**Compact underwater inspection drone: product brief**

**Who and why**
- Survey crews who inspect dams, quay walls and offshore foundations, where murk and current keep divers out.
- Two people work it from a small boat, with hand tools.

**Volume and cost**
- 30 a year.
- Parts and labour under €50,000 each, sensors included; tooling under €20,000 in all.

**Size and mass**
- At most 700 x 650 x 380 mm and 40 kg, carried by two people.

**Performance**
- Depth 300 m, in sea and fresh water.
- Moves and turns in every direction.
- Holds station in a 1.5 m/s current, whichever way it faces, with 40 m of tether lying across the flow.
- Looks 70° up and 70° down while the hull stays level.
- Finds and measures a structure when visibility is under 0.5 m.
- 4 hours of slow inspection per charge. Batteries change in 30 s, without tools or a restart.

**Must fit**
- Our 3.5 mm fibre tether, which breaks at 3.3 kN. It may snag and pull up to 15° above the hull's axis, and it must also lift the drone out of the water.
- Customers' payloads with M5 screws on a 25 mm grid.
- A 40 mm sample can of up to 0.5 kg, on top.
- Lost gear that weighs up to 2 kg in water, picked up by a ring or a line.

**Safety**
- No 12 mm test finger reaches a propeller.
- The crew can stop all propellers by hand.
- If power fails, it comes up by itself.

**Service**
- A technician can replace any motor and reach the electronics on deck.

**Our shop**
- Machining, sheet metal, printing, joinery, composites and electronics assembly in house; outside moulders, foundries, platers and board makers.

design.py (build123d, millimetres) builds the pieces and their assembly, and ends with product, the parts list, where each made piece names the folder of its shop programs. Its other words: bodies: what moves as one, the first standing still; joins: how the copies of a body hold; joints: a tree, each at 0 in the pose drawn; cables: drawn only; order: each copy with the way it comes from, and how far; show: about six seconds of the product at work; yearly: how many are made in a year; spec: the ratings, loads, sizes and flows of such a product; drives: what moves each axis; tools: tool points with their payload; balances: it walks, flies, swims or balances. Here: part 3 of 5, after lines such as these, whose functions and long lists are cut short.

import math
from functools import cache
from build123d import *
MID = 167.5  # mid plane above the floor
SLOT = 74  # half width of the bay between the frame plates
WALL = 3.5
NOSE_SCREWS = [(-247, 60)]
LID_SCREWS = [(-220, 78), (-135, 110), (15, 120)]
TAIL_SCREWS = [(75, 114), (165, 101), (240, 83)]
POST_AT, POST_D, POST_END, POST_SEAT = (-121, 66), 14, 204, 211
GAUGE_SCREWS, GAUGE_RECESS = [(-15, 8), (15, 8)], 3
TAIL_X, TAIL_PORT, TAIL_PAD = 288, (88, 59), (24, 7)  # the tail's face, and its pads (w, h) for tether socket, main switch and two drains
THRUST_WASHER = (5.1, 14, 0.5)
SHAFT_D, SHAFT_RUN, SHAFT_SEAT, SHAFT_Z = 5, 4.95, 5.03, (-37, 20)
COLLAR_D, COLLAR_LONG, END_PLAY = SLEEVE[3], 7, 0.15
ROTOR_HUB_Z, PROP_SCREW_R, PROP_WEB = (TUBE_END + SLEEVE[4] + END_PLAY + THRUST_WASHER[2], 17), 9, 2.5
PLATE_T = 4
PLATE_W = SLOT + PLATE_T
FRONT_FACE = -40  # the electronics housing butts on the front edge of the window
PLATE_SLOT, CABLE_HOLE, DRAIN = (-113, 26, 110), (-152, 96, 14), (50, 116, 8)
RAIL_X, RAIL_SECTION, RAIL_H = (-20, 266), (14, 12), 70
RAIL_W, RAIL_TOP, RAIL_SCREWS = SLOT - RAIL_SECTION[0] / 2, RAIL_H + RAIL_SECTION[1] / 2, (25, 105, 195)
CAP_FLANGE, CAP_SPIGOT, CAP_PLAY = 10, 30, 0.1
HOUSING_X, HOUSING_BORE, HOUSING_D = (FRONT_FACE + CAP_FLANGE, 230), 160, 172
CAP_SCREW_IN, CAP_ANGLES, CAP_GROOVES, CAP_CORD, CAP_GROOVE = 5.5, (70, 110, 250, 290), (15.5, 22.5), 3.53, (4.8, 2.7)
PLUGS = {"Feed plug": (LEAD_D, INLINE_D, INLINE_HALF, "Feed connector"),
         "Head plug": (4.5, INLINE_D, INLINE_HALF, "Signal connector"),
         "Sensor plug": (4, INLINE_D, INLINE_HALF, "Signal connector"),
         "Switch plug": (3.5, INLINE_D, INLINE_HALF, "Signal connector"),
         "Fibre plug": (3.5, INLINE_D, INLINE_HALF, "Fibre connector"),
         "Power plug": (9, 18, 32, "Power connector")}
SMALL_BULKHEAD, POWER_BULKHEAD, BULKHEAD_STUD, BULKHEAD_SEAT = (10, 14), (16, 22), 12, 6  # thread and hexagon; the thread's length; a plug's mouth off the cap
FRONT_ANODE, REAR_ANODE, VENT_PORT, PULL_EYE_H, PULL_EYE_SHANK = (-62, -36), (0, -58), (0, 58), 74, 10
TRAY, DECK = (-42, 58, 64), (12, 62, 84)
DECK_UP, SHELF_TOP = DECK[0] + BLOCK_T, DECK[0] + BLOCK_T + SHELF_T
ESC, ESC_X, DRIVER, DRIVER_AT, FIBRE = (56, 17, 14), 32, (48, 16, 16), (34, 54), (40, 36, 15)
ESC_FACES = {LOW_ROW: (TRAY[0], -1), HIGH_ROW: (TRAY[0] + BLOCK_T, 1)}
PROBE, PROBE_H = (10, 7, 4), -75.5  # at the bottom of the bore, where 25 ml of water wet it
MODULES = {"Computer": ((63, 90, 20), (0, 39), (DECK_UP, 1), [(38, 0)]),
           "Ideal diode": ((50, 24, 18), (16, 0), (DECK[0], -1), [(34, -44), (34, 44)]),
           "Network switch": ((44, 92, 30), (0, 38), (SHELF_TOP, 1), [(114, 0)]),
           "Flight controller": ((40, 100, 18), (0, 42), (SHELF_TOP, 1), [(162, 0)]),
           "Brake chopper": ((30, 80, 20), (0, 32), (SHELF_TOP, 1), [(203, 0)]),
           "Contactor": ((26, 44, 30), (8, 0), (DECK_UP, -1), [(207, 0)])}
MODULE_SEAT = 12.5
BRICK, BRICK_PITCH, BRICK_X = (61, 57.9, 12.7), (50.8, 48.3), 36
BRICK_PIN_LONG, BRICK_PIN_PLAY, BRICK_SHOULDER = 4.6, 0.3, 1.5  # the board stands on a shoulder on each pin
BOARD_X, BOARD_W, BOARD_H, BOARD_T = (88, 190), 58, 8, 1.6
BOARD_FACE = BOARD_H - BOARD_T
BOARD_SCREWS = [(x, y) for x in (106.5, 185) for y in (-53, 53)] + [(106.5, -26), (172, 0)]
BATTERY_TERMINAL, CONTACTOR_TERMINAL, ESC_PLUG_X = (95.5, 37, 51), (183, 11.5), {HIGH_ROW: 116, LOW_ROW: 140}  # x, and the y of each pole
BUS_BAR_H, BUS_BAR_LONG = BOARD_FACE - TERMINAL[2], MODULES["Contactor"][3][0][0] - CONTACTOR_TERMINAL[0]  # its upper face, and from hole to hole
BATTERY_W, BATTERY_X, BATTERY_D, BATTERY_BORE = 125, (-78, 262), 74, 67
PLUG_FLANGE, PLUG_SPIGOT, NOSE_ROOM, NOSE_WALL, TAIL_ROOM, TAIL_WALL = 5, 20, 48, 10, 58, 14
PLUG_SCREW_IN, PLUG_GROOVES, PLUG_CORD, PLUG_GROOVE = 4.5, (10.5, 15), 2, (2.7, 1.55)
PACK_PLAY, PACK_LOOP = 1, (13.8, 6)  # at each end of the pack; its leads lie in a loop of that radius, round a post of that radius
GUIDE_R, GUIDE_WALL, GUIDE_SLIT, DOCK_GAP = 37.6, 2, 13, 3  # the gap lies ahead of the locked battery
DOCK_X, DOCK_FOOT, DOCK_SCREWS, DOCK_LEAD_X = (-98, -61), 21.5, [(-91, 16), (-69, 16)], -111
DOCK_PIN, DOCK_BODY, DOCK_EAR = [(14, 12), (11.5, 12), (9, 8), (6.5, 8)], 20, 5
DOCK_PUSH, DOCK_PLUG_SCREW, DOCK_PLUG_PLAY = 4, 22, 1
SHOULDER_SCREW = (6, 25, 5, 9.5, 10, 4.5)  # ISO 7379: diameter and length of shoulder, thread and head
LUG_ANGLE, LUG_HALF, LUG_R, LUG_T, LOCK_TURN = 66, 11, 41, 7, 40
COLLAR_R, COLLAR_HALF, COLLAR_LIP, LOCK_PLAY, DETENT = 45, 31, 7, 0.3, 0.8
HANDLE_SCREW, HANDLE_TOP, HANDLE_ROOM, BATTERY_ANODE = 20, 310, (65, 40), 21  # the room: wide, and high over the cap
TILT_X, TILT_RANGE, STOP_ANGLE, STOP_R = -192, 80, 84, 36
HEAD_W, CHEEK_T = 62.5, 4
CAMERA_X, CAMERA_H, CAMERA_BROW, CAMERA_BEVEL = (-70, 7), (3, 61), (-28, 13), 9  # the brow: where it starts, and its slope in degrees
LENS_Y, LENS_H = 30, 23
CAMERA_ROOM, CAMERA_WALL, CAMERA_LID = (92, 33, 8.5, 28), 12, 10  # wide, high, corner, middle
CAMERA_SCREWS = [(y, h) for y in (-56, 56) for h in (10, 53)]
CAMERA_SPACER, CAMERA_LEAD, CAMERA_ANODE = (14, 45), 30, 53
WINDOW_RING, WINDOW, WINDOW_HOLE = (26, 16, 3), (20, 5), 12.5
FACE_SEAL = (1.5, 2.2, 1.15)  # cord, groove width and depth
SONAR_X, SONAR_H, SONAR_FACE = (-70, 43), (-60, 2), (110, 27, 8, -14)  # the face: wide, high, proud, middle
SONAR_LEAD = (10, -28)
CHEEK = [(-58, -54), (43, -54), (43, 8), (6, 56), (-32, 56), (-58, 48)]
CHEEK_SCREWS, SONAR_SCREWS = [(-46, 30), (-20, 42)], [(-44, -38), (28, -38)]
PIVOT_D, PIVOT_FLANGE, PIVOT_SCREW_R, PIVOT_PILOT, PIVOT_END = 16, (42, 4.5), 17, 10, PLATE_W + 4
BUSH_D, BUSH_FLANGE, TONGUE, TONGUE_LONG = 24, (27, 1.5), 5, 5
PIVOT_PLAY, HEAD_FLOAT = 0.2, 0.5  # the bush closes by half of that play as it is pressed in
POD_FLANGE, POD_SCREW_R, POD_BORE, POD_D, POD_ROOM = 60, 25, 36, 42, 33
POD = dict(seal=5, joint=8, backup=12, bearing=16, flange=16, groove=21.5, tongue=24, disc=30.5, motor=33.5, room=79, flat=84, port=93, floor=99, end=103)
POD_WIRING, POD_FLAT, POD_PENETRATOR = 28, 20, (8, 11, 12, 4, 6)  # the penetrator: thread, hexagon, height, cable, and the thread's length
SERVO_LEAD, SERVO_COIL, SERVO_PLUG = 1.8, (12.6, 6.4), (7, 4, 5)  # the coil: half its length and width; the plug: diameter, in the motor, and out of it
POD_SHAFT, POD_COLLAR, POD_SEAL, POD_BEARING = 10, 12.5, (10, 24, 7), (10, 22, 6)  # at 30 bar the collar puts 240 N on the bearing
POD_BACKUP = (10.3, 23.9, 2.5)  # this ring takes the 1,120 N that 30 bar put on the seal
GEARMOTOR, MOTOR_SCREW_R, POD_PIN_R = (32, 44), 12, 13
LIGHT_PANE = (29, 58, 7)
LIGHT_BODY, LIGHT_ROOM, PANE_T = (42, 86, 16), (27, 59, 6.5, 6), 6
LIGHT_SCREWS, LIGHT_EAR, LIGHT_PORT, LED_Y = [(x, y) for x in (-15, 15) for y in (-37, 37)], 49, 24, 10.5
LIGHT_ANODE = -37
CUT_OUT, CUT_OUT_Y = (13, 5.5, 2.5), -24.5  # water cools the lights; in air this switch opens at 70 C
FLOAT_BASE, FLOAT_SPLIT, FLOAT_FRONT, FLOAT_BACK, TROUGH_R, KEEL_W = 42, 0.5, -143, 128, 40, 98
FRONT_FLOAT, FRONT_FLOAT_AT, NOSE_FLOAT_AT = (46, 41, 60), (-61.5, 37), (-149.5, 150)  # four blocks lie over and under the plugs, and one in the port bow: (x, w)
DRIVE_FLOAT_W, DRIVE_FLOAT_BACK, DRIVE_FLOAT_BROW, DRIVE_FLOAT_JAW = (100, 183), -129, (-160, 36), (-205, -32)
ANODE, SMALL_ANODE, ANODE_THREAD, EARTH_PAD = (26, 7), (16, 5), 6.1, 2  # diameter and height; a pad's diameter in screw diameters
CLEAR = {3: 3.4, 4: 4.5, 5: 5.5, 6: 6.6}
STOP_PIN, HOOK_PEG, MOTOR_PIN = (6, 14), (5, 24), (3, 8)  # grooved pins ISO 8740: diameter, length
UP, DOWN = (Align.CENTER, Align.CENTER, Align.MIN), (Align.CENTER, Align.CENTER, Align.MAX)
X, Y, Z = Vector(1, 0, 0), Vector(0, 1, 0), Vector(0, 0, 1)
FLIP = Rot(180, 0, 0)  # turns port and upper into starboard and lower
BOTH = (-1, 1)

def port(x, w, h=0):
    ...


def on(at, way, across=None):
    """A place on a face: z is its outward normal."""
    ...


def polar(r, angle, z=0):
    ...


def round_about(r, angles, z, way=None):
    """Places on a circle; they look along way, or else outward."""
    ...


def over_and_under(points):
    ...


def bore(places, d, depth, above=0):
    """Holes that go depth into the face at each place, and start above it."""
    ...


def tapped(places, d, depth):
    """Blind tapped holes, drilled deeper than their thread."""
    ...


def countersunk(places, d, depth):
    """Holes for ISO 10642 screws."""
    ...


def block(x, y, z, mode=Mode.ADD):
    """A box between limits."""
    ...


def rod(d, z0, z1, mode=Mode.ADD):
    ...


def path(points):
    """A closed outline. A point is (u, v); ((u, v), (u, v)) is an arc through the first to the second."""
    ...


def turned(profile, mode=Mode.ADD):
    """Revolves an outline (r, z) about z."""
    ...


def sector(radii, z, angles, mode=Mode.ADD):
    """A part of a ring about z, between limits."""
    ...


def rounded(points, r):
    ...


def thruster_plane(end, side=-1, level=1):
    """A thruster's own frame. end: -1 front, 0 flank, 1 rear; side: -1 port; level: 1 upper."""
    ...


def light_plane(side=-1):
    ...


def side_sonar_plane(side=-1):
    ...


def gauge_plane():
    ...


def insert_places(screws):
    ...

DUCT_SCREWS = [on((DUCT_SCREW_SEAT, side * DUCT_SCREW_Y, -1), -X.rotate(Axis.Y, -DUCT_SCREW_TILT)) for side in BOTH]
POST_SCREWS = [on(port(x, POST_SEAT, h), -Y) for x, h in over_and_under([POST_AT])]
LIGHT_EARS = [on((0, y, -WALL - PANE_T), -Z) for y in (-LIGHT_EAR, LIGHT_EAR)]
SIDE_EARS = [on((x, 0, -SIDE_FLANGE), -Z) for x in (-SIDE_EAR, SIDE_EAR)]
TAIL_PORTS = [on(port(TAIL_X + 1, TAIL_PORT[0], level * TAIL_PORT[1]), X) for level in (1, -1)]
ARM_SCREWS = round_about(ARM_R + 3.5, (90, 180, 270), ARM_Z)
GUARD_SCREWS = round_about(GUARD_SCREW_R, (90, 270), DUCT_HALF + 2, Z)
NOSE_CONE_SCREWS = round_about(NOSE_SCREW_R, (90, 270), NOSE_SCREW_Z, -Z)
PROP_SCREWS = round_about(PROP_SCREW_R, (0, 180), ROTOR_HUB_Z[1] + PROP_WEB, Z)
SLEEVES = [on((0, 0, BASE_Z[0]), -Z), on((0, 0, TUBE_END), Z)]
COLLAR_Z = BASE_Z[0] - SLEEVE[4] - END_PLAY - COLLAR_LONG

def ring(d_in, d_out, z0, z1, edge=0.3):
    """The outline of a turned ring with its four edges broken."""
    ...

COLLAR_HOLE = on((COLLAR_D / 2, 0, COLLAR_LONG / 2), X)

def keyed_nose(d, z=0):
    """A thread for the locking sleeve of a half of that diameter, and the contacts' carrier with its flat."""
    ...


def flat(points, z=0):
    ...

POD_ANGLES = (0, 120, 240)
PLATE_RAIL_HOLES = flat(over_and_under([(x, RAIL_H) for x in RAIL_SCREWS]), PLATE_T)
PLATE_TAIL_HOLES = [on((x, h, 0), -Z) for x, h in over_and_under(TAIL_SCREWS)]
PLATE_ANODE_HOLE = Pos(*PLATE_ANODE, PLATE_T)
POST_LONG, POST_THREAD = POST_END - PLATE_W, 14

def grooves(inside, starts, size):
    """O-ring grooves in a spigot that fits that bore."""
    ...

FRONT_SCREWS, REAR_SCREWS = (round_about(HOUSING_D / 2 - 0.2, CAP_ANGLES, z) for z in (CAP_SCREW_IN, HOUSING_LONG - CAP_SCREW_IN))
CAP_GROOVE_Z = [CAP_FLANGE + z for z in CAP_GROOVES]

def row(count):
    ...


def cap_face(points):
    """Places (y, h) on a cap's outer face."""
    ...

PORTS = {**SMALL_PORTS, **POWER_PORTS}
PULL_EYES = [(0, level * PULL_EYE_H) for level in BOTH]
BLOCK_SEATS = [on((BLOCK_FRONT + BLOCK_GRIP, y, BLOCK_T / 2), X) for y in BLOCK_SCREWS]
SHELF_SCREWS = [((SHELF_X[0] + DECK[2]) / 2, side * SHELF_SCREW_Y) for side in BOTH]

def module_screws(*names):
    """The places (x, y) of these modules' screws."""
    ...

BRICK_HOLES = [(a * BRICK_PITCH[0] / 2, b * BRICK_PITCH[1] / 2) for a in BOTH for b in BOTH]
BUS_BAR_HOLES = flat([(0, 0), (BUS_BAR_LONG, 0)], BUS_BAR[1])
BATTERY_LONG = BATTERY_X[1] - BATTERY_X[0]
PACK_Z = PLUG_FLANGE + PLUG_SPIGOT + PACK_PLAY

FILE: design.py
def make_cell_pack():
    """Four layers of seven 21700 cells between their holders, and the management board with the plug for the socket's leads."""
    long, (loop, post) = BATTERY_LONG - 2 * PACK_Z, PACK_LOOP
    with BuildPart() as pack:
        rod(21, 0, long)
        with PolarLocations(21.6, 6):
            Cylinder(10.5, long, align=UP)
        for k in range(5):
            rod(BATTERY_BORE - 0.4, k * (long - 6) / 4, k * (long - 6) / 4 + 6)
        rod(NOSE_ROOM - 2, -BOARD_T, 0)
        block((-loop - 3.5, 3.5 - loop), (-post - 8, -post), (NOSE_WALL + PACK_PLAY - PACK_Z, 0))
    return pack.part


HANDLE_SCREWS = round_about(HANDLE_SCREW, (0, 180), 6, Z)


def make_battery_handle():
    """A loop to pull and turn by, on a flange with the bayonet's two lugs; x points inboard."""
    r, high, (wide, room) = BATTERY_D / 2, HANDLE_TOP - BATTERY_X[1], HANDLE_ROOM
    outline = [(r - 1, 0), (r - 1, LUG_T + COLLAR_LIP + 2), (r + 2, LUG_T + COLLAR_LIP + 12), (r + 2, high - 10), ((r - 1, high - 3), (r - 8, high))]
    with BuildPart() as handle:
        with BuildSketch(Plane.YZ):
            add(path([(0, 0), *outline, (0, high)]))
            mirror(about=Plane.YZ)
            add(rounded([(-wide / 2, -6), (wide / 2, -6), (wide / 2, room), (-wide / 2, room)], 5), mode=Mode.SUBTRACT)
        extrude(amount=8, both=True)
        rod(BATTERY_D, 0, LUG_T)
        for angle in (LUG_ANGLE, LUG_ANGLE + 180):
            sector((r - 1, LUG_R), (0, LUG_T), (angle - LUG_HALF, angle + LUG_HALF))
        bore([Pos(0, 0, LUG_T)], 21, LUG_T)
        bore([Pos(0, -BATTERY_ANODE, LUG_T)], SMALL_ANODE[0] + 1, LUG_T)
        bore(HANDLE_SCREWS, 8.5, 0, LUG_T)
        bore(HANDLE_SCREWS, CLEAR[4], 6)
    return handle.part


DOCK_WALL = (DOCK_X[0] - BATTERY_X[0], DOCK_X[0] + 8 - BATTERY_X[0])
DOCK_PLUG_SCREWS = round_about(DOCK_PLUG_SCREW, (90, 270), DOCK_WALL[0], -Z)
DOCK_MOUTH, DOCK_SPRING_LONG = DOCK_WALL[0] - DOCK_PUSH, SHOULDER_SCREW[1] - DOCK_PUSH - DOCK_EAR  # with the battery locked


def bayonet_slot(locked):
    """A flared way in, the groove in which a lug turns, and a sprung tongue whose bump clicks in behind it."""
    front, back, mouth = BATTERY_LONG - LOCK_PLAY, BATTERY_LONG + LUG_T + LOCK_PLAY, BATTERY_LONG + LUG_T + COLLAR_LIP
    r, entry, half = LUG_R + 0.5, locked + LOCK_TURN, LUG_HALF + 1
    sector((GUIDE_R - 1, r), (front, back), (locked - LUG_HALF - 0.5, entry + half), Mode.SUBTRACT)
    wide = polar(r, half).Y
    flare = path([(-wide, front + 1), (wide, front + 1), (wide, back + 1), (wide + 5, mouth), (-wide - 5, mouth), (-wide, back + 1)])
    add(Solid.extrude(Plane.YZ.rotated((0, 0, entry)) * flare, polar(COLLAR_R, entry)) & Solid.make_cylinder(r, mouth), mode=Mode.SUBTRACT)
    click = locked + LUG_HALF + 2.2
    tip = click - 3.5
    for z in ((front, front + 0.8), (back - 0.8, back)):
        sector((LUG_R, COLLAR_R + 1), z, (tip - 1.2, tip + 28), Mode.SUBTRACT)
    sector((LUG_R, COLLAR_R + 1), (front, back), (tip - 1.2, tip), Mode.SUBTRACT)
    with Locations(polar(LUG_R - DETENT + 2, click, front + 0.8)):
        Cylinder(2, back - front - 1.6, align=UP)


def make_battery_dock():
    """One tube, which guides the battery from the tail onto its plug; z = 0 is the battery's nose, and x points inboard."""
    foot, r, mouth = BATTERY_W - PLATE_W, GUIDE_R + GUIDE_WALL, BATTERY_LONG + LUG_T + COLLAR_LIP
    with BuildPart() as dock:
        turned([(0, BATTERY_LONG - 4), (COLLAR_R, BATTERY_LONG - 4), (COLLAR_R, mouth), (0, mouth)])
        block((-COLLAR_HALF, COLLAR_HALF), (-COLLAR_R, COLLAR_R), (0, mouth), Mode.INTERSECT)
        rod(2 * r, DOCK_WALL[0], BATTERY_LONG)
        block((0, foot), (-DOCK_FOOT, DOCK_FOOT), (DOCK_WALL[0], DOCK_X[1] - BATTERY_X[0]))
        turned([(0, DOCK_WALL[0]), (DOCK_BODY / 2 + 1.5, DOCK_WALL[0]), (DOCK_BODY / 2 + 1.5, DOCK_WALL[1]), (15, DOCK_WALL[1] + 3), (15, -DOCK_GAP), (GUIDE_R, -DOCK_GAP),
                (GUIDE_R, mouth - 4), (GUIDE_R + 3, mouth), (0, mouth)], Mode.SUBTRACT)
        block((0, foot), (-GUIDE_SLIT, GUIDE_SLIT), (FRONT_FACE - 2 - BATTERY_X[0], mouth), Mode.SUBTRACT)  # the electronics housing lies here
        for locked in (LUG_ANGLE, LUG_ANGLE + 180):
            bayonet_slot(locked)
        bore(round_about(r + 1, (90, 270), 4), 8, 2 * GUIDE_WALL)  # drains
        bore([on((foot, h, x - BATTERY_X[0]), X) for x, h in over_and_under(DOCK_SCREWS)], 3.2, 10.5)
        bore(DOCK_PLUG_SCREWS, 6, 12)
    return dock.part


def hexagon(across, z0, z1, mode=Mode.ADD):
    extrude(Plane.XY.offset(z0) * path([tuple(polar(across / math.sqrt(3), a))[:2] for a in range(0, 360, 60)]), z1 - z0, mode=mode)


def dock_pin(play=0, mode=Mode.ADD):
    """The stepped pin, each step with a lead-in; or with play, its room in the socket."""
    profile, z = [(0, DOCK_MOUTH)], DOCK_MOUTH
    for d, long in DOCK_PIN:
        r = (d + play) / 2
        profile += [(r, z + 5 * play * (z > DOCK_MOUTH)), (r, z + long - 1 + 5 * play), (r - 1, z + long + 5 * play)]
        z += long
    turned([*profile, (0, profile[-1][1])], mode)


def make_battery_socket():
    """Its four ring contacts lie one behind the other, and mate at any angle. The charger has the dock's plug."""
    with BuildPart() as socket:
        rod(16, 0, NOSE_WALL)
        rod(2 * PACK_LOOP[1], NOSE_WALL, PACK_Z - 4)
        hexagon(22, -5, 0)
        rod(DOCK_BODY, DOCK_MOUTH, -5)
        dock_pin(0.1, Mode.SUBTRACT)
        chamfer(socket.faces().sort_by(Axis.Z)[0].edges(), 1)
    return socket.part


def make_dock_plug():
    """Its face bears on the socket's mouth, and that alone sets the depth of the contacts."""
    outlet = DOCK_LEAD_X - BATTERY_X[0]
    with BuildPart() as plug:
        rod(DOCK_BODY + 2, outlet - 8, DOCK_MOUTH)
        dock_pin()
        with BuildSketch(Plane.XY.offset(DOCK_MOUTH)):
            SlotCenterToCenter(2 * DOCK_PLUG_SCREW, 12, rotation=90)
        extrude(amount=-DOCK_EAR)
        with Locations(on((0, 0, outlet), X)):
            Cylinder(6, 18, align=UP)
        bore(DOCK_PLUG_SCREWS, SHOULDER_SCREW[0] + DOCK_PLUG_PLAY, 0, DOCK_PUSH + DOCK_EAR)
    return plug.part


def make_shoulder_screw():
    """z = 0 is the shoulder's end, which bears on the insert."""
    d, long, thread, reach, head, high = SHOULDER_SCREW
    with BuildPart() as screw:
        turned([(0, -reach), (thread / 2 - 0.6, -reach), (thread / 2, 0.6 - reach), (thread / 2, 0), (d / 2, 0), (d / 2, long), (head / 2, long), (head / 2, long + high), (0, long + high)])
        hexagon(3, long + high - 2.5, long + high, Mode.SUBTRACT)
    return screw.part


def bulkhead(thread, across):
    """A connector with a face seal and potted leads, which is tight with its plug off; its thread points to -z."""
    with BuildPart() as body:
        rod(thread, -BULKHEAD_STUD, 0)
        hexagon(across, 0, BULKHEAD_SEAT)
        keyed_nose(thread + 2, BULKHEAD_SEAT)
    return body.part


def penetrator(d, across, long, cable, thread=10):
    """A potted penetrator, or without a cable a plug, with a face seal; its thread points to -z."""
    with BuildPart() as body:
        rod(d, -thread, 0)
        hexagon(across, 0, long / 3)
        rod(across - 1, long / 3, long)
        chamfer(body.edges().sort_by(Axis.Z)[-1], 1.2)
        if cable:
            rod(cable + 0.2, -thread, long, Mode.SUBTRACT)
    return body.part


# ================================================================ Head: the origin lies on the tilt axis
LENSES = [on((CAMERA_X[0], side * LENS_Y, LENS_H), -X) for side in BOTH]
CAMERA_LID_HOLES = [on((CAMERA_X[1], y, h), X) for y, h in CAMERA_SCREWS]
CAMERA_ANODE_HOLE = on((CAMERA_X[1], 0, CAMERA_ANODE), X)  # outside the seal; the anode's screw passes the lid
CAMERA_SIDE_HOLES = [on((x, side * HEAD_W, h), Y * side) for side in BOTH for x, h in CHEEK_SCREWS]
SONAR_SIDE_HOLES = [on((x, side * HEAD_W, h), Y * side) for side in BOTH for x, h in SONAR_SCREWS]
CAMERA_SPACERS = [on((CAMERA_X[1], side * CAMERA_SPACER[0], LENS_H), -X) for side in BOTH]
CAMERA_BACK = Plane((CAMERA_X[1], 0, CAMERA_ROOM[3]), Y, X)
SEAL_OUT, WINDOW_SEAL_D, HEAD_CORNER = 3, 16.5, 3
WINDOW_SEAT = WINDOW_RING[2] + WINDOW[1]


def seal_line(room, grow=0):
    """The run of an O-ring round a pocket (wide, high, corner)."""
    out = SEAL_OUT + grow
    return rounded([(a * (room[0] / 2 + out), b * (room[1] / 2 + out)) for a, b in ((-1, -1), (1, -1), (1, 1), (-1, 1))], room[2] + out)


def seal_groove(plane, room):
    extrude(plane * (seal_line(room, FACE_SEAL[1] / 2) - seal_line(room, -FACE_SEAL[1] / 2)), FACE_SEAL[2], dir=-plane.z_dir, mode=Mode.SUBTRACT)


def face_seal(room):
    """An O-ring as it lies in that groove."""
    line = seal_line(room).outer_wire()
    with BuildPart() as seal:
        sweep(Face(Wire.make_circle(FACE_SEAL[0] / 2, Plane(line @ 0, z_dir=line % 0))), line)
    return seal.part


HEAD_SECTION = rounded([(-HEAD_W, CAMERA_H[0]), (HEAD_W, CAMERA_H[0]), (HEAD_W, CAMERA_H[1]), (-HEAD_W, CAMERA_H[1])], HEAD_CORNER)


def head_section(x0, x1):
    extrude(Plane.YZ.offset(x0) * HEAD_SECTION, x1 - x0)

def make_camera_housing():
    front, back = CAMERA_X
    with BuildPart() as housing:
        head_section(front, back)
        split(bisect_by=Plane((CAMERA_BROW[0], 0, CAMERA_H[1])).rotated((0, -CAMERA_BROW[1], 0)), keep=Keep.BOTTOM)
        for side in BOTH:
            split(bisect_by=Plane((front + CAMERA_BEVEL, side * HEAD_W, 0), z_dir=(-1, side, 0)), keep=Keep.BOTTOM)
        with BuildSketch(CAMERA_BACK):
            RectangleRounded(*CAMERA_ROOM[:3])
        extrude(amount=front + CAMERA_WALL - back, mode=Mode.SUBTRACT)
        seal_groove(CAMERA_BACK, CAMERA_ROOM)
        bore(LENSES, WINDOW_RING[0], WINDOW_RING[2])
        bore(LENSES, WINDOW[0] + 0.2, WINDOW_SEAT)
        bore(LENSES, WINDOW_HOLE, CAMERA_WALL)
        with BuildSketch(*[place * Pos(0, 0, -WINDOW_SEAT) for place in LENSES]):
            Circle((WINDOW_SEAL_D + FACE_SEAL[1]) / 2)
            Circle((WINDOW_SEAL_D - FACE_SEAL[1]) / 2, mode=Mode.SUBTRACT)
        extrude(amount=-FACE_SEAL[2], mode=Mode.SUBTRACT)
        tapped([*CAMERA_LID_HOLES, CAMERA_ANODE_HOLE], 4, 12)
        tapped(CAMERA_SIDE_HOLES, 4, 9)
    return housing.part


def make_camera_lid():
    back = CAMERA_X[1] + CAMERA_LID
    with BuildPart() as lid:
        head_section(CAMERA_X[1], back)
        bore([*CAMERA_LID_HOLES, CAMERA_ANODE_HOLE], CLEAR[4], 0, CAMERA_LID)
        bore([on((back, 0, CAMERA_LEAD), X)], 10, CAMERA_LID)
        tapped(CAMERA_SPACERS, 3, 5)
    return lid.part


RETAINER = [(WINDOW_RING[1] / 2, 0), (WINDOW_RING[0] / 2 - 0.3, 0), (WINDOW_RING[0] / 2 + 0.035, 0.5), (WINDOW_RING[0] / 2 + 0.035, WINDOW_RING[2]),
            (WINDOW_RING[1] / 2 + 2.5, WINDOW_RING[2]), (WINDOW_RING[1] / 2, 0.5)]


def make_window_ring():
    """Knurled and pressed in; it keeps the window on its seal until the water does."""
    with BuildPart() as retainer:
        turned(RETAINER)
    return retainer.part


def make_window():
    with BuildPart() as glass:
        rod(WINDOW[0], 0, WINDOW[1])
    return glass.part


def make_stereo_camera():
    """Two cameras on one board; z = 0 is the board's back."""
    reach = CAMERA_X[1] - CAMERA_SPACER[1] - CAMERA_X[0] - WINDOW_SEAT - 1
    with BuildPart() as camera:
        with BuildSketch():
            RectangleRounded(84, 22, 6)
        extrude(amount=1.6)
        with GridLocations(2 * LENS_Y, 0, 2, 1):
            Box(18, 18, 12, align=UP)
            Cylinder(6, reach, align=UP)
        bore(flat([(side * CAMERA_SPACER[0], 0) for side in BOTH], 1.6), 3.2, 1.6)
    return camera.part


def make_sonar():
    wide, high, proud, middle = SONAR_FACE
    front = SONAR_X[0]
    with BuildPart() as sonar:
        block((front + 5, SONAR_X[1]), (-HEAD_W, HEAD_W), SONAR_H)
        fillet(sonar.edges().filter_by(Axis.X), 5)
        with BuildSketch(Plane.YZ.offset(front + 5)):
            with Locations((0, middle)):
                RectangleRounded(wide + 5, high + 4, 13)
        extrude(amount=-proud - 5)
        bow = path([(front + 5, -35), (front + 5, 35), (front + 1, 35), ((front - 7, 0), (front + 1, -35))])
        extrude(Plane.XY.offset(SONAR_H[0] + 6) * bow, 24)
        extrude(Plane.XY.offset(SONAR_H[0] + 2) * rounded([(front + 9, -44), (front + 9, 44), (front - 4, 40), (front - 4, -40)], 4), 5)
        with Locations(on((SONAR_X[1], *SONAR_LEAD), X)):
            Cylinder(8, 16, align=UP)
        bore(SONAR_SIDE_HOLES, 4, 10)
    return sonar.part


def make_sonar_bezel():
    """The frame that holds the receiver's window."""
    wide, high = SONAR_FACE[:2]
    with BuildPart() as bezel:
        with BuildSketch():
            RectangleRounded(wide, high, 11)
            RectangleRounded(wide - 12, high - 17, 2, mode=Mode.SUBTRACT)
        extrude(amount=1)
    return bezel.part


PIVOT_ANGLES = (60, 180, 300)


def make_cheek():
    with BuildPart() as cheek:
        extrude(rounded(CHEEK, 6), CHEEK_T)
        bore(flat(CHEEK_SCREWS + SONAR_SCREWS, CHEEK_T), CLEAR[4], CHEEK_T)
        bore([Pos(0, 0, CHEEK_T)], PIVOT_PILOT, CHEEK_T)
        bore([Pos(STOP_R, 0, CHEEK_T)], STOP_PIN[0], CHEEK_T)
        bore(round_about(PIVOT_SCREW_R, PIVOT_ANGLES, CHEEK_T, Z), 3, CHEEK_T)
    return cheek.part


CHEEK_W = HEAD_W + CHEEK_T
PIVOT_TIP, PIVOT_SHOULDER = PIVOT_END - CHEEK_W, SLOT - BUSH_FLANGE[1] - CHEEK_W - HEAD_FLOAT
JOURNAL_R = (PIVOT_D - PIVOT_PLAY) / 2
PIVOT = [(0, -3), (PIVOT_PILOT / 2 - 0.5, -3), (PIVOT_PILOT / 2 - 0.025, -2.5), (PIVOT_PILOT / 2 - 0.025, 0), (PIVOT_FLANGE[0] / 2, 0), (PIVOT_FLANGE[0] / 2, PIVOT_FLANGE[1]), (12, PIVOT_FLANGE[1]),
         (12, PIVOT_SHOULDER), (JOURNAL_R, PIVOT_SHOULDER), (JOURNAL_R, PIVOT_TIP - 0.8), (JOURNAL_R - 0.8, PIVOT_TIP), (0, PIVOT_TIP)]
PIVOT_SCREWS = round_about(PIVOT_SCREW_R, PIVOT_ANGLES, PIVOT_FLANGE[1], Z)


def make_pivot():
    """A journal with a slot for the drive's tongue."""
    with BuildPart() as pivot:
        turned(PIVOT)
        bore(PIVOT_SCREWS, CLEAR[3], PIVOT_FLANGE[1])
        block((-PIVOT_D, PIVOT_D), (-TONGUE / 2, TONGUE / 2), (PIVOT_TIP - TONGUE_LONG, PIVOT_TIP), Mode.SUBTRACT)
    return pivot.part


BUSH_LONG = PIVOT_END - SLOT
BUSH = [(PIVOT_D / 2, 0.8 - BUSH_FLANGE[1]), (PIVOT_D / 2 + 0.8, -BUSH_FLANGE[1]), (BUSH_FLANGE[0] / 2, -BUSH_FLANGE[1]), (BUSH_FLANGE[0] / 2, 0), (BUSH_D / 2 + 0.045, 0),
        (BUSH_D / 2 + 0.045, PLATE_T - 0.5), (BUSH_D / 2 - 0.05, PLATE_T), (BUSH_D / 2 - 0.05, BUSH_LONG - 0.5), (BUSH_D / 2 - 0.55, BUSH_LONG), (PIVOT_D / 2, BUSH_LONG)]


def make_pivot_bush():
    """Its outer end is the pilot of the tilt drive."""
    with BuildPart() as bush:
        turned(BUSH)
    return bush.part


# ================================================================ Tilt drive: z out from the frame plate
BEARING_SEAT = POD_BEARING[1] + 0.02  # a slip fit; retaining compound holds the ring against its shoulder
POD_BODY = [(POD_SEAL[1] / 2, 0.8), (POD_SEAL[1] / 2 + 0.5, 0), (POD_FLANGE / 2 - 0.5, 0), (POD_FLANGE / 2, 0.5), (POD_FLANGE / 2, POD["joint"]), (POD_BORE / 2 - 0.04, POD["joint"]),
            (POD_BORE / 2 - 0.04, POD["disc"] - 1), (POD_BORE / 2 - 0.6, POD["disc"]), (9.5, POD["disc"]), (9.5, POD["bearing"] + POD_BEARING[2]),
            (BEARING_SEAT / 2, POD["bearing"] + POD_BEARING[2]), (BEARING_SEAT / 2, POD["backup"] + POD_BACKUP[2]), (POD_SEAL[1] / 2, POD["backup"] + POD_BACKUP[2])]
POD_CAN = [(POD_BORE / 2, POD["joint"] + 1.5), (POD_BORE / 2 + 0.6, POD["joint"]), (POD_FLANGE / 2, POD["joint"]), (POD_FLANGE / 2, POD["flange"]), (POD_D / 2, POD["flange"]),
           (POD_D / 2, POD["end"] - 1), (POD_D / 2 - 1, POD["end"]), (0, POD["end"]), (0, POD["floor"]), (POD_WIRING / 2, POD["floor"]), (POD_WIRING / 2, POD["room"]),
           (POD_ROOM / 2, POD["room"]), (POD_ROOM / 2, POD["motor"]), (POD_BORE / 2, POD["motor"])]
POD_PORT, SERVO_SOCKET = on((0, -POD_FLAT, POD["port"]), -Y), Pos(0, -SERVO_COIL[1], GEARMOTOR[1])
SHAFT_ENDS = (PIVOT_END - PLATE_W - TONGUE_LONG + HEAD_FLOAT + 0.3, POD["tongue"] + TONGUE_LONG)
TILT_SHAFT = [(0, SHAFT_ENDS[0]), (POD_SHAFT / 2 - 0.6, SHAFT_ENDS[0]), (POD_SHAFT / 2, SHAFT_ENDS[0] + 1.2), (POD_SHAFT / 2, POD["bearing"] - 1), (POD_COLLAR / 2, POD["bearing"] - 1),
              (POD_COLLAR / 2, POD["bearing"]), (POD_SHAFT / 2, POD["bearing"]), (POD_SHAFT / 2, SHAFT_ENDS[1] - 0.6), (POD_SHAFT / 2 - 0.6, SHAFT_ENDS[1]), (0, SHAFT_ENDS[1])]
BACKUP_RING = [(POD_BACKUP[0] / 2, 0), (POD_BACKUP[1] / 2, 0), *ring(*POD_BACKUP[:2], 0, POD_BACKUP[2])[4:]]  # its edges toward the seal stay sharp
POD_PINS = [Pos(0, side * POD_PIN_R, POD["disc"]) for side in BOTH]  # two pins take the motor's torque as a couple, and centre its disc
MOTOR_SCREWS = round_about(MOTOR_SCREW_R, (0, 180), 0, -Z)
DISC_T = POD["motor"] - POD["disc"]
DISC_PINS = [Pos(0, 0, DISC_T - POD["disc"]) * pin for pin in POD_PINS]


def make_drive_body():
    """Holds the shaft seal and the bearing."""
    with BuildPart() as body:
        turned(POD_BODY)
        grooves(POD_BORE, [POD["groove"]], PLUG_GROOVE)
        bore(round_about(POD_SCREW_R, POD_ANGLES, 0, -Z), CLEAR[4], POD["joint"])
        bore(POD_PINS, MOTOR_PIN[0], MOTOR_PIN[1] - DISC_T + 0.5)
    return body.part


def make_backup_ring():
    with BuildPart() as backup:
        turned(BACKUP_RING)
    return backup.part


def make_drive_can():
    with BuildPart() as can:
        turned(POD_CAN)
        block((-POD_D, POD_D), (-POD_D, -POD_FLAT), (POD["flat"], POD["end"]), Mode.SUBTRACT)
        bore([POD_PORT], POD_PENETRATOR[0], POD_FLAT)
        bore(round_about(POD_SCREW_R, POD_ANGLES, POD["joint"], -Z), CLEAR[4], POD["flange"] - POD["joint"])
    return can.part


def make_tilt_shaft():
    with BuildPart() as shaft:
        turned(TILT_SHAFT)
        for side in BOTH:
            for z in ((SHAFT_ENDS[0], SHAFT_ENDS[0] + TONGUE_LONG), (POD["tongue"], SHAFT_ENDS[1])):
                block((-PIVOT_D, PIVOT_D), (side * (TONGUE / 2 - 0.03), side * PIVOT_D), z, Mode.SUBTRACT)
    return shaft.part


def make_motor_disc():
    with BuildPart() as disc:
        rod(POD_BORE - 0.4, 0, DISC_T)
        rod(15, 0, DISC_T, Mode.SUBTRACT)
        countersunk(MOTOR_SCREWS, 3, DISC_T)
        bore(DISC_PINS, MOTOR_PIN[0] + 0.2, DISC_T)
    return disc.part


def make_gearmotor():
    with BuildPart() as case:
        rod(GEARMOTOR[0], 0, GEARMOTOR[1])
        rod(8.1, 0, 8, Mode.SUBTRACT)
        bore(MOTOR_SCREWS, 3, 7)
        bore([SERVO_SOCKET], *SERVO_PLUG[:2])
        block((-0.5, 0.5), (-SERVO_COIL[1] - SERVO_PLUG[0], 1 - SERVO_COIL[1] - SERVO_PLUG[0] / 2), (GEARMOTOR[1] - SERVO_PLUG[1], GEARMOTOR[1]))
    return case.part


def make_servo_plug():
    """Keyed by a groove; its contacts are clipped in after they have passed the can's port."""
    d, inside, outside = SERVO_PLUG
    with BuildPart() as plug:
        rod(d, -inside, outside)
        block((-0.6, 0.6), (-d, 1.1 - d / 2), (-inside, 0.1), Mode.SUBTRACT)
    return plug.part


def make_gearmotor_output():
    end = POD["tongue"] + 0.3 - POD["motor"]
    with BuildPart() as output:
        rod(14, end, -0.1)
        rod(8, -0.1, 7.9)
        block((-8, 8), (-TONGUE / 2, TONGUE / 2), (end, end + TONGUE_LONG), Mode.SUBTRACT)
    return output.part


def plain_ring(inside, outside, long):
    with BuildPart() as part:
        rod(outside, 0, long)
        rod(inside, 0, long, Mode.SUBTRACT)
    return part.part


def make_shaft_seal():
    a, b, long = POD_SEAL[0] / 2, POD_SEAL[1] / 2, POD_SEAL[2]
    with BuildPart() as seal:
        turned([(a - 0.1, 1), (a + 1.2, 0.5), (a + 1.5, long - 1.5), (b - 1.5, long - 1.5), (b - 1.5, 0), (b, 0), (b, long), (a + 0.4, long)])
    return seal.part


# ================================================================ Lights
LIGHT_FACE = -WALL - PANE_T
LIGHT_BACK = LIGHT_FACE - LIGHT_BODY[2]
PANE_SCREWS, LED_PAD = flat(LIGHT_SCREWS, -WALL - 2), 0.3


def make_light_body():
    wide, high, deep = LIGHT_BODY
    half = [(wide / 2, -high / 2), (wide / 2, high / 2), (6, LIGHT_EAR + 6), (-6, LIGHT_EAR + 6)]
    with BuildPart() as body:
        extrude(Plane.XY.offset(LIGHT_BACK) * rounded(half + [(-x, -y) for x, y in half], 4), deep)
        with BuildSketch(Plane.XY.offset(LIGHT_FACE)):
            RectangleRounded(*LIGHT_ROOM[:3])
        extrude(amount=-LIGHT_ROOM[3], mode=Mode.SUBTRACT)
        seal_groove(Plane.XY.offset(LIGHT_FACE), LIGHT_ROOM)
        tapped(flat(LIGHT_SCREWS, LIGHT_FACE), 3, 8)
        bore(flat([(0, -LIGHT_EAR), (0, LIGHT_EAR)], LIGHT_FACE), 4, deep)
        bore([Pos(0, LIGHT_PORT, LIGHT_FACE)], 6, deep)
        tapped([on((0, LIGHT_ANODE, LIGHT_BACK), -Z)], 4, ANODE_THREAD)
    return body.part


def make_light_pane():
    wide, high, corner = LIGHT_PANE
    with BuildPart() as pane:
        with BuildSketch(Plane.XY.offset(LIGHT_FACE)):
            RectangleRounded(LIGHT_BODY[0], LIGHT_BODY[1], 4)
        extrude(amount=PANE_T)
        with BuildSketch(Plane.XY.offset(-WALL)):
            RectangleRounded(wide - 1, high - 1, corner - 0.5)
        extrude(amount=WALL - 0.5)
        bore(PANE_SCREWS, 6.5, 0, 2)
        bore(PANE_SCREWS, CLEAR[3], PANE_T)
    return pane.part


def make_thermal_pad():
    with BuildPart() as pad:
        Box(18, 18, LED_PAD, align=UP)
    return pad.part


def make_thermal_switch():
    with BuildPart() as switch:
        Box(*CUT_OUT, align=UP)
    return switch.part


def make_led():
    with BuildPart() as led:
        Box(18, 18, 1.2, align=UP)
        rod(14, 1.2, 2)
    return led.part


# ================================================================ Standard parts
def spacer(long, stud=4):
    """A hexagon spacer M3, male below and female above."""
    with BuildPart() as part:
        hexagon(5.5, 0, long)
        rod(3, -stud, 0)
        rod(3, long - 8, long, Mode.SUBTRACT)
    return part.part


def grooved_pin(d, long):
    r = d / 2 + 0.025  # its three raised grooves are drawn as an even oversize
    with BuildPart() as pin:
        turned([(0, 0), (0.8 * r, 0), (r, 0.1 * d), (r, long - 0.1 * d), (0.8 * r, long), (0, long)])
    return pin.part


def make_lock_nut():
    with BuildPart() as nut:
        hexagon(8, 0, 4.7)
        turned([(0, 4.7), (3.75, 4.7), (3.2, 6.2), (0, 6.2)])
        rod(5, 0, 6.2, Mode.SUBTRACT)
    return nut.part


@cache
def standard(name):
    """A catalogue part by its name; a screw's origin is the middle of the face that bears on the work."""
    kind, sizes = name.split()
    d, long = (float(v) for v in sizes.lstrip("M").split("x"))
    r = d / 2
    shank = [(0, -long), (r - 0.12 * d, -long), (r, 0.12 * d - long)]
    with BuildPart() as part:
        if kind == "ISO4762":
            head = {3: 5.5, 4: 7, 5: 8.5}[d] / 2
            turned([*shank, (r, 0), (head, 0), (head, 0.9 * d), (0.9 * head, d), (0, d)])
            hexagon({3: 2.5, 4: 3, 5: 4}[d], 0.45 * d, d, Mode.SUBTRACT)
        elif kind == "ISO7380":
            turned([*shank, (r, 0), (0.95 * d, 0), (0.95 * d, 0.08 * d), ((0.72 * d, 0.38 * d), (0.39 * d, 0.55 * d)), (0, 0.55 * d)])
            hexagon((d + 1) / 2, 0.2 * d, d, Mode.SUBTRACT)
        elif kind == "ISO10642":
            turned([*shank, (r, -0.62 * d), (1.12 * d, 0), (0, 0)])
            hexagon((d + 1) / 2, -0.44 * d, 0, Mode.SUBTRACT)
        elif kind == "ISO4026":
            turned([*shank, (r, 0), (0, 0)])
            hexagon(r, -0.5 * d, 0, Mode.SUBTRACT)
        elif kind == "TAPPING":
            turned([(0, -long), (0.1 * d, -long), (r, 0.8 * d - long), (r, 0), (0.95 * d, 0), (0.95 * d, 0.48 * d), (0.62 * d, 0.83 * d), (0, 0.83 * d)])
            with PolarLocations(0, 2, angular_range=180), Locations((0, 0, 0.4 * d)):
                Box(d, 0.22 * d, d, align=UP, mode=Mode.SUBTRACT)
        elif kind == "INSERT":
            turned([(r, 0), (r + 0.5, 0), (r + 0.5, -long), (r, -long)])
        elif kind == "ISO4017":
            turned([*shank, (r, 0), (0, 0)])
            hexagon(1.75 * d, 0, 0.7 * d)
        elif kind == "ROD":
            turned([*shank, (r, 0), (0, 0)])
        elif kind == "ORING":
            Torus(r + long / 2, long / 2)
    return part.part


# ================================================================ Where each copy stands, and the order of assembly
LIFT = Pos(0, 0, MID)
PLACES, ORDER, JOINS, CABLES = {}, [], [], []
BODIES, JOINTS, DRIVES = {"frame": []}, [], []


def listed(vector):
    return [round(v, 4) for v in Vector(vector)]


def point(place, *at):
    return (place * Pos(*at)).position if at else place.position


def heading(place, way):
    return point(place, way) - place.position


def latest(name, count=1):
    """The names of the last copies of a piece."""
    return [f"{name}-{len(PLACES[name]) - k}" for k in range(count)][::-1]


def each(place, places):
    return [place * inner for inner in places]


def put(name, places, travel=0, way=Z, body=None, **joins):
    """Places copies of a piece, and gives the steps that bring them in, each along its own way. press="Base" joins them to the last base."""
    steps = {}
    for place in places if isinstance(places, list) else [places]:
        PLACES.setdefault(name, []).append(LIFT * place)
        steps.setdefault(tuple(listed(heading(place, way))), []).extend(latest(name))
        JOINS.extend([*latest(name), *latest(other), how] for how, other in joins.items())
        if body:
            BODIES.setdefault(body, []).extend(latest(name))
    return [{"put": copies, "from": list(start), "travel": travel} if travel else {"put": copies} for start, copies in steps.items()]


def together(first, second):
    """The two parts of a bought unit go in as one."""
    return [{**first[0], "put": first[0]["put"] + second[0]["put"]}]


def group(name, steps, way=None, travel=0):
    """Builds a group aside, and gives the step that brings it in."""
    ORDER.append({"group": name, "steps": steps})
    return [{"put": ["@" + name], "from": listed(way), "travel": travel} if travel else {"put": ["@" + name]}]


def thruster(end, side, level=1):
    """The steps that build a thruster in the shell. Its motor comes out through the inlet, lead and plug with it, and then its duct."""
    name = " ".join(filter(None, [("front", "flank", "rear")[end + 1], "port" if side < 0 else "starboard", end and ("upper" if level > 0 else "lower")]))
    at, spins = thruster_plane(end, side, level).location, name + " propeller"
    axis, hand = heading(at, Z), "Right" if (end * level or 1) * side > 0 else "Left"
    by_inlet = lambda steps, back: [{"put": steps[0]["put"], "path": [listed(-axis * back), listed(heading(at, -X) * 110)]}]
    steps = put("Duct", at, 60, -X) + put("Duct screw", each(at, DUCT_SCREWS), 22) if end else []
    rotor = group(name + " rotor", [
        *put("Rotor hub", at, body=spins),
        *put("Propeller shaft", at, 14, -Z, body=spins, press="Rotor hub"),
        *put("Thrust washer", at * Pos(0, 0, ROTOR_HUB_Z[0] - THRUST_WASHER[2]), 50, -Z, body=spins, glue="Rotor hub"),
        *put("Magnet ring", at, 50, -Z, body=spins, glue="Rotor hub")], axis, 55)
    steps += by_inlet(group(name + " motor", [
        *put("Thruster base", at),
        *put("Sleeve bearing", at * SLEEVES[0], 10, press="Thruster base"),
        *put("Stator", at, 32, glue="Thruster base"),
        *put("Sleeve bearing", at * SLEEVES[1], 10, press="Thruster base"),
        *rotor,
        *put("Shaft collar", at * Pos(0, 0, COLLAR_Z), 12, -Z, body=spins),
        *put("Collar screw", at * Pos(0, 0, COLLAR_Z) * COLLAR_HOLE * Pos(0, 0, 4 - (COLLAR_D - SHAFT_RUN) / 2), 20, body=spins),
        *put(hand + " propeller", at, 30, body=spins),
        *put("Propeller screw", each(at, PROP_SCREWS), 10, body=spins)]), 50)
    steps += [
        *put("Arm screw", each(at, ARM_SCREWS if end else ARM_SCREWS[::2]), 22),
        *by_inlet(put("Cone guard", at), 25),
        *by_inlet(put("Nose cone", at), 22),
        *put("Nose cone screw", each(at, NOSE_CONE_SCREWS), 45),
        *put("Flat guard", at, 10),
        *put("Guard screw", each(at, GUARD_SCREWS), 12)]
    JOINTS.append({"name": spins, "type": "hinge", "on": "frame", "moves": spins, "at": listed(point(LIFT * at)), "axis": listed(axis)})
    DRIVES.append({"joint": spins, "by": latest("Stator") + latest("Magnet ring"), "rated": 0.6, "peak": 0.8, "speed": 21600})
    if not end:
        steps[-2] = {"put": steps[-2]["put"], "path": [[16, 0, 0], listed(Vector(0, side, -0.3) * 110)]}
    return steps


def small_anode(place, **body):
    """The screw's thread in the housing is bare, and carries the current."""
    return put("Small anode", place, 10, **body) + put("Anode screw", place * Pos(0, 0, SMALL_ANODE[1]), 12, **body)


def light(side):
    at = light_plane(side).location
    return group(f"light {side:+}", [
        *put("Light body", at),
        *[step for seat in each(at, flat([(0, -LED_Y), (0, LED_Y)], LIGHT_FACE - LIGHT_ROOM[3]))
          for step in put("Thermal pad", seat, 10, glue="Light body") + put("LED", seat * Pos(0, 0, LED_PAD), 10, glue="Thermal pad")],
        *put("Thermal switch", at * Pos(0, CUT_OUT_Y, LIGHT_FACE - LIGHT_ROOM[3]), 10, glue="Light body"),
        *put("Light penetrator", at * on((0, LIGHT_PORT, LIGHT_BACK), -Z), 12),
        *small_anode(at * on((0, LIGHT_ANODE, LIGHT_BACK), -Z)),
        *put("Light seal", at * Pos(0, 0, LIGHT_FACE - FACE_SEAL[2] / 2), 5),
        *put("Light pane", at, 10),
        *put("Pane screw", each(at, PANE_SCREWS), 14)], heading(at, -Z), 30) + put("Light screw", [at * ear * Pos(0, 0, LIGHT_BODY[2]) for ear in LIGHT_EARS], 27)


def side_frame(side):
    return FLIP if side > 0 else Pos()


def bay_side(screws):
    """Places on the port frame plate, seen from the bay."""
    return [on(port(x, SLOT, h), Y) for x, h in screws]


def tail_port(side):
    """The upper pad on a stern."""
    return side_frame(side) * TAIL_PORTS[side > 0]


def shell(side):
    at, sonar = side_frame(side), side_sonar_plane(side).location
    bow = "Port bow" if side < 0 else "Starboard bow"
    # The inserts, here and in lids and docks, are knurled and melted in
    steps = [
        *put(bow, Pos()),
        *put("Stern", at, 180, Y, glue=bow),
        *put("Shell insert", each(at, insert_places(over_and_under(NOSE_SCREWS))), 12, press=bow),
        *put("Shell insert", each(at, insert_places(over_and_under(TAIL_SCREWS))), 12, press="Stern"),
        *put("Main switch" if side < 0 else "Tether socket", tail_port(side), 42),
        *put("Socket nut", tail_port(side) * Pos(0, 0, -TAIL_PAD[1] - 4), 34, -Z),
        *[step for end in BOTH for level in BOTH for step in thruster(end, side, level)],
        *thruster(0, side),
        *light(side),
        *put("Side sonar", sonar, 30, -Z),
        *put("Side sonar screw", [sonar * ear * Pos(0, 0, 4) for ear in SIDE_EARS], 15)]
    if side < 0:
        steps += put("Depth gauge", gauge_plane().location, 20, -Z) + put("Gauge screw", each(gauge_plane().location, flat(GAUGE_SCREWS, -GAUGE_RECESS)), 12)
    return group(bow + " and stern", steps, Y * side, 170)


POD_PLACE = FLIP * Plane.XZ.offset(PLATE_W).location * Pos(TILT_X, 0)


def tilt_drive():
    """The penetrator is screwed into the can first. Its lead is plugged into the motor, and coils up as the can slides on."""
    at = POD_PLACE
    station = lambda name: at * Pos(0, 0, POD[name])
    motor = group("gearmotor", [
        *together(put("Gearmotor", station("motor")), put("Gearmotor output", station("motor"), body="head")),
        *put("Motor disc", station("disc"), 15, -Z),
        *put("Gearmotor screw", each(station("disc"), MOTOR_SCREWS), 10)], Y, 15)
    return group("tilt drive", [
        *put("Drive body", at),
        *together(put("Bearing outer ring", station("bearing"), 22, -Z, glue="Drive body"), put("Bearing inner ring", station("bearing"), body="head")),
        *put("Tilt shaft", at, 30, -Z, body="head", press="Bearing inner ring"),
        *put("Backup ring", station("backup"), 18, -Z),
        *put("Shaft seal", station("seal"), 14, -Z, press="Drive body"),
        *put("Drive O-ring", station("groove") * Pos(0, 0, PLUG_GROOVE[0] / 2), 12),
        *put("Motor pin", [at * pin * Pos(0, 0, DISC_T - MOTOR_PIN[1] - 0.2) for pin in POD_PINS], 8, press="Drive body"),
        *motor,
        *put("Servo plug", station("motor") * SERVO_SOCKET, 8, press="Gearmotor"),
        *group("drive can", put("Drive can", at) + put("Drive penetrator", at * POD_PORT, 10), Y, 78)], Y, 20) + put("Drive screw", each(at, round_about(POD_SCREW_R, POD_ANGLES, POD["flange"], Z)), 22)


def battery_place(side):
    return side_frame(side) * on(port(BATTERY_X[0], BATTERY_W), X, Y)


def battery_dock(side):
    at = battery_place(side)
    screws = each(at, DOCK_PLUG_SCREWS)
    return group(f"dock {side:+}", [
        *put("Battery dock", at),
        *put("Dock insert", screws, 14, press="Battery dock"),
        *put("Dock plug", at, 45, -Z),
        *put("Dock spring", [screw * Pos(0, 0, DOCK_PUSH + DOCK_EAR) for screw in screws], 20),
        *put("Plug screw", screws, 38)], Y * side, 20)


def side_of_robot(side):
    """A frame plate with all that stands outboard of it."""
    at = side_frame(side)
    plate = at * Plane.XZ.offset(SLOT).location
    steps = [
        *put("Side plate", plate),
        *put("Pivot bush", plate * Pos(TILT_X, 0), 12, -Z, press="Side plate"),
        *put("Grommet", each(plate, flat(over_and_under([CABLE_HOLE[:2]]))), 10, -Z),
        *put("Rail", [Pos(0, side * RAIL_W, level * RAIL_H) for level in BOTH], 20, Y * -side),
        *put("Rail screw", each(plate, PLATE_RAIL_HOLES), 18),
        *put("Anode", plate * PLATE_ANODE_HOLE, 10),
        *put("Bay screw", plate * PLATE_ANODE_HOLE * Pos(0, 0, ANODE[1]), 14),
        *battery_dock(side),
        *put("Dock screw", each(at, bay_side(over_and_under(DOCK_SCREWS))), 18),
        *(tilt_drive() if side > 0 else []),
        *put("Left float", at, 50, glue="Side plate"),
        *put("Right float", at * FLIP, 50, glue="Side plate"),
        *(put("Drive float", Plane.XZ.offset(-DRIVE_FLOAT_W[1]).location, 115, -Z, glue="Right float") if side > 0 else
          put("Front float", on(port(*NOSE_FLOAT_AT, FLOAT_BASE), -Z, X), 60, -X, glue="Left float")),
        *put("Tail float", at * on((0, 0, 0), X, -Y), 110, X, glue="Side plate"),
        *put("Post", each(plate, flat(over_and_under([POST_AT]), PLATE_T)), POST_LONG),
        *put("Post foot screw", each(at, bay_side(over_and_under([POST_AT]))), 18),
        *shell(side),
        *put("Shell screw", each(at, bay_side(over_and_under(NOSE_SCREWS))), 14),
        *put("Stern screw", each(plate, PLATE_TAIL_HOLES), 14),
        *put("Post screw", each(at, POST_SCREWS), 35),
        *connector(-1, side, 1),
        *connector(-1, side, -1),
        *connector(0, side)]
    for lid, place, level in (("Left lid", at, 1), ("Right lid", at * FLIP, -1)):
        screws = [(x, level * h) for x, h in LID_SCREWS]
        steps += group(f"{lid} {side:+}", put(lid, place) + put("Shell insert", each(at, insert_places(screws)), 12, press=lid), heading(place, Z), 80)
        steps += put("Shell screw", each(at, bay_side(screws)), 14)
    return group("port side" if side < 0 else "starboard side", steps, Y, 100 if side > 0 else 0)


def o_rings(name, cap, starts, groove, **joins):
    return [step for z in starts for step in put(name, cap * Pos(0, 0, z + groove[0] / 2), 20, **joins)]


def mounted(*names):
    """Modules on their faces, with their screws."""
    steps = []
    for name in names:
        *_, (h, way), middles = MODULES[name]
        steps += put(name, [on((x, y, h), Z * way, X) for x, y in middles], 10)
        steps += put("Module screw", [on((x, y, h + way * MODULE_SEAT), Z * way) for x, y in module_screws(name)], 35)
    return steps


CAP_PLACE, BRICK_PLACE = on((FRONT_FACE, 0, 0), X, Y), on((BRICK_X, 0, DECK[0]), -Z, X)

def chassis():
    """The front cap with all electronics. It is wired on the bench, one storey at a time: the ten controllers are joined to their connectors
    while both faces of the tray lie open, and the diodes from the deck's edges. Modules without screws sit on thermal tape."""
    cap, tray, deck = CAP_PLACE, Pos(0, 0, TRAY[0]), Pos(0, 0, DECK[0])
    poles = lambda h: [on((CONTACTOR_TERMINAL[0], side * CONTACTOR_TERMINAL[1], h), -Z, X) for side in BOTH]
    hub_x, hub_y = MODULES["Network switch"][3][0]
    hung = lambda h: [on((x, y, h), -Z) for x, y in BOARD_SCREWS]
    return group("chassis", [
        *put("Front cap", cap),
        *[step for at, plug in PORTS.items() for step in put(PLUGS[plug][3], each(cap, cap_face([at])), 14)],
        *small_anode(cap * cap_face([FRONT_ANODE])[0]),
        *o_rings("Cap O-ring", cap, CAP_GROOVE_Z, CAP_GROOVE, press="Front cap"),
        *put("Leak probe", on((HOUSING_X[0] + CAP_SPIGOT, 0, PROBE_H), X, Y), 10, glue="Front cap"),
        *group("drive tray", [
            *put("Drive tray", tray),
            *put("Motor controller", [on((ESC_X, y, h), Z * way, X) for h, way in ESC_FACES.values() for y in row(5)], 10, glue="Drive tray")], X, 30),
        *put("Block screw", each(tray, BLOCK_SEATS), 100),
        *group("computer deck", [
            *put("Computer deck", deck),
            *mounted("Computer", "Ideal diode"),
            *group("converter", put("Converter", BRICK_PLACE) + put("Converter board", BRICK_PLACE * Pos(0, 0, BRICK[2] + BRICK_SHOULDER), 8, solder="Converter"), -Z, 20),
            *put("Converter screw", each(BRICK_PLACE, flat(BRICK_HOLES, BRICK[2])), 24),
            *put("Light driver", flat([(DRIVER_AT[0], side * DRIVER_AT[1]) for side in BOTH], DECK_UP), 10, glue="Computer deck")], X, 110),
        *put("Block screw", each(deck, BLOCK_SEATS), 120),
        *group("shelf", [
            *put("Shelf", Pos(0, 0, DECK_UP)),
            *mounted("Network switch", "Flight controller", "Brake chopper", "Contactor"),
            *put("Fibre converter", Pos(hub_x, hub_y, SHELF_TOP + MODULES["Network switch"][0][2]), 10, glue="Network switch"),
            *put("Board spacer", hung(DECK_UP), 10),
            *group("power board", put("Power board", Pos(0, 0, BOARD_FACE)) + put("Board terminal", poles(BOARD_FACE), 10, solder="Power board"), -Z, 20),
            *put("Board screw", hung(BOARD_FACE), 8),
            *put("Bus bar", poles(BUS_BAR_H), 12),
            *put("Bus bar screw", [pole * hole for pole in poles(BUS_BAR_H) for hole in BUS_BAR_HOLES], 12)], Z, 60),
        *put("Shelf screw", flat(SHELF_SCREWS, SHELF_TOP), 14)], X, 360)


def plug_in(*rows):
    """The cables are plugged into the front cap through the open nose, row by row from the bottom."""
    plugs = [put(plug, CAP_PLACE * cap_face([at])[0] * Pos(0, 0, BULKHEAD_SEAT) * FLIP) for h in rows for at, plug in PORTS.items() if at[1] == h]
    return [{**step, "path": [[-44, 0, 0], [0, 0, 190]]} for step, in plugs]


def can():
    """Tube and rear cap, which no cable touches. With the tail panel and four screws out, they are drawn aft by the eyes."""
    tube, cap = on((HOUSING_X[0], 0, 0), X, Y), on((HOUSING_X[1] + CAP_FLANGE, 0, 0), -X, -Y)
    rear = group("rear cap", [
        *put("Rear cap", cap),
        *o_rings("Cap O-ring", cap, CAP_GROOVE_Z, CAP_GROOVE, press="Rear cap"),
        *put("Vent plug", each(cap, cap_face([VENT_PORT])), 14),
        *put("Pull eye", [cap * on((*eye, 0), -Z, Y) for eye in PULL_EYES], 12),
        *small_anode(cap * cap_face([REAR_ANODE])[0])], X, 35)
    return group("can", put("Housing tube", tube) + rear + put("Cap screw", each(tube, REAR_SCREWS), 14), X, 330) + put("Cap screw", each(tube, FRONT_SCREWS), 45)


HEAD = Pos(TILT_X, 0, 0)


def head():
    """A spanner reaches the cheek screws between cheek and plate, so that camera and sonar come out by themselves."""
    tilts = lambda name, places, *args, **joins: put(name, each(HEAD, places), *args, body="head", **joins)
    sunk = lambda depth: [lens * Pos(0, 0, -depth) for lens in LENSES]
    back, board = CAMERA_X[1] + CAMERA_LID, CAMERA_X[1] - CAMERA_SPACER[1]
    lid = group("camera lid", [
        *tilts("Camera lid", [Pos()]),
        *tilts("Camera penetrator", [on((back, 0, CAMERA_LEAD), X)], 14),
        *tilts("Camera spacer", CAMERA_SPACERS, 10),
        *tilts("Stereo camera", [on((board, 0, LENS_H), -X, Y)], 10),
        *tilts("Camera screw", [place * Pos(0, 0, CAMERA_SPACER[1] + BOARD_T) for place in CAMERA_SPACERS], 8)], X, 75)
    steps = [
        *tilts("Camera housing", [Pos()]),
        *tilts("Window seal", sunk(WINDOW_SEAT + FACE_SEAL[2] / 2), 12),
        *tilts("Window", sunk(WINDOW_SEAT), 12),
        *tilts("Window ring", sunk(WINDOW_RING[2]), 8, press="Camera housing"),
        *tilts("Camera seal", [CAMERA_BACK.offset(-FACE_SEAL[2] / 2).location], 5),
        *lid,
        *tilts("Camera lid screw", [place * Pos(0, 0, CAMERA_LID) for place in CAMERA_LID_HOLES], 22),
        *tilts("Small anode", [CAMERA_ANODE_HOLE * Pos(0, 0, CAMERA_LID)], 10),
        *tilts("Camera anode screw", [CAMERA_ANODE_HOLE * Pos(0, 0, CAMERA_LID + SMALL_ANODE[1])], 28)]
    for side in BOTH:
        cheek, pivot = Plane.XZ.offset(HEAD_W if side < 0 else -CHEEK_W).location, side_frame(side) * Plane.XZ.offset(CHEEK_W).location
        outside = lambda holes: [place * Pos(0, 0, CHEEK_T) for place in holes if place.position.Y * side > 0]
        steps += group(f"cheek {side:+}", [
            *tilts("Cheek", [cheek]),
            *tilts("Stop pin", [pivot * Pos(STOP_R, 0, -CHEEK_T)], 10, press="Cheek"),
            *tilts("Pivot", [pivot], 10),
            *tilts("Pivot screw", each(pivot, PIVOT_SCREWS), 10)], Y * side, 20)
        steps += tilts("Cheek screw", outside(CAMERA_SIDE_HOLES), 14)
        if side < 0:
            steps += together(tilts("Sonar", [Pos()], 30, -Z), tilts("Sonar bezel", [on((SONAR_X[0] - SONAR_FACE[2], 0, SONAR_FACE[3]), -X, Y)]))
        steps += tilts("Cheek screw", outside(SONAR_SIDE_HOLES), 14)
    JOINTS.append({"name": "tilt", "type": "hinge", "on": "frame", "moves": "head", "at": [TILT_X, 0, MID], "axis": [0, 1, 0], "range": [-TILT_RANGE, TILT_RANGE]})
    DRIVES.append({"joint": "tilt", "by": ["Gearmotor-1", "Gearmotor output-1"], "rated": 2, "peak": 4, "speed": 60})
    return group("head", steps, Y, 160)
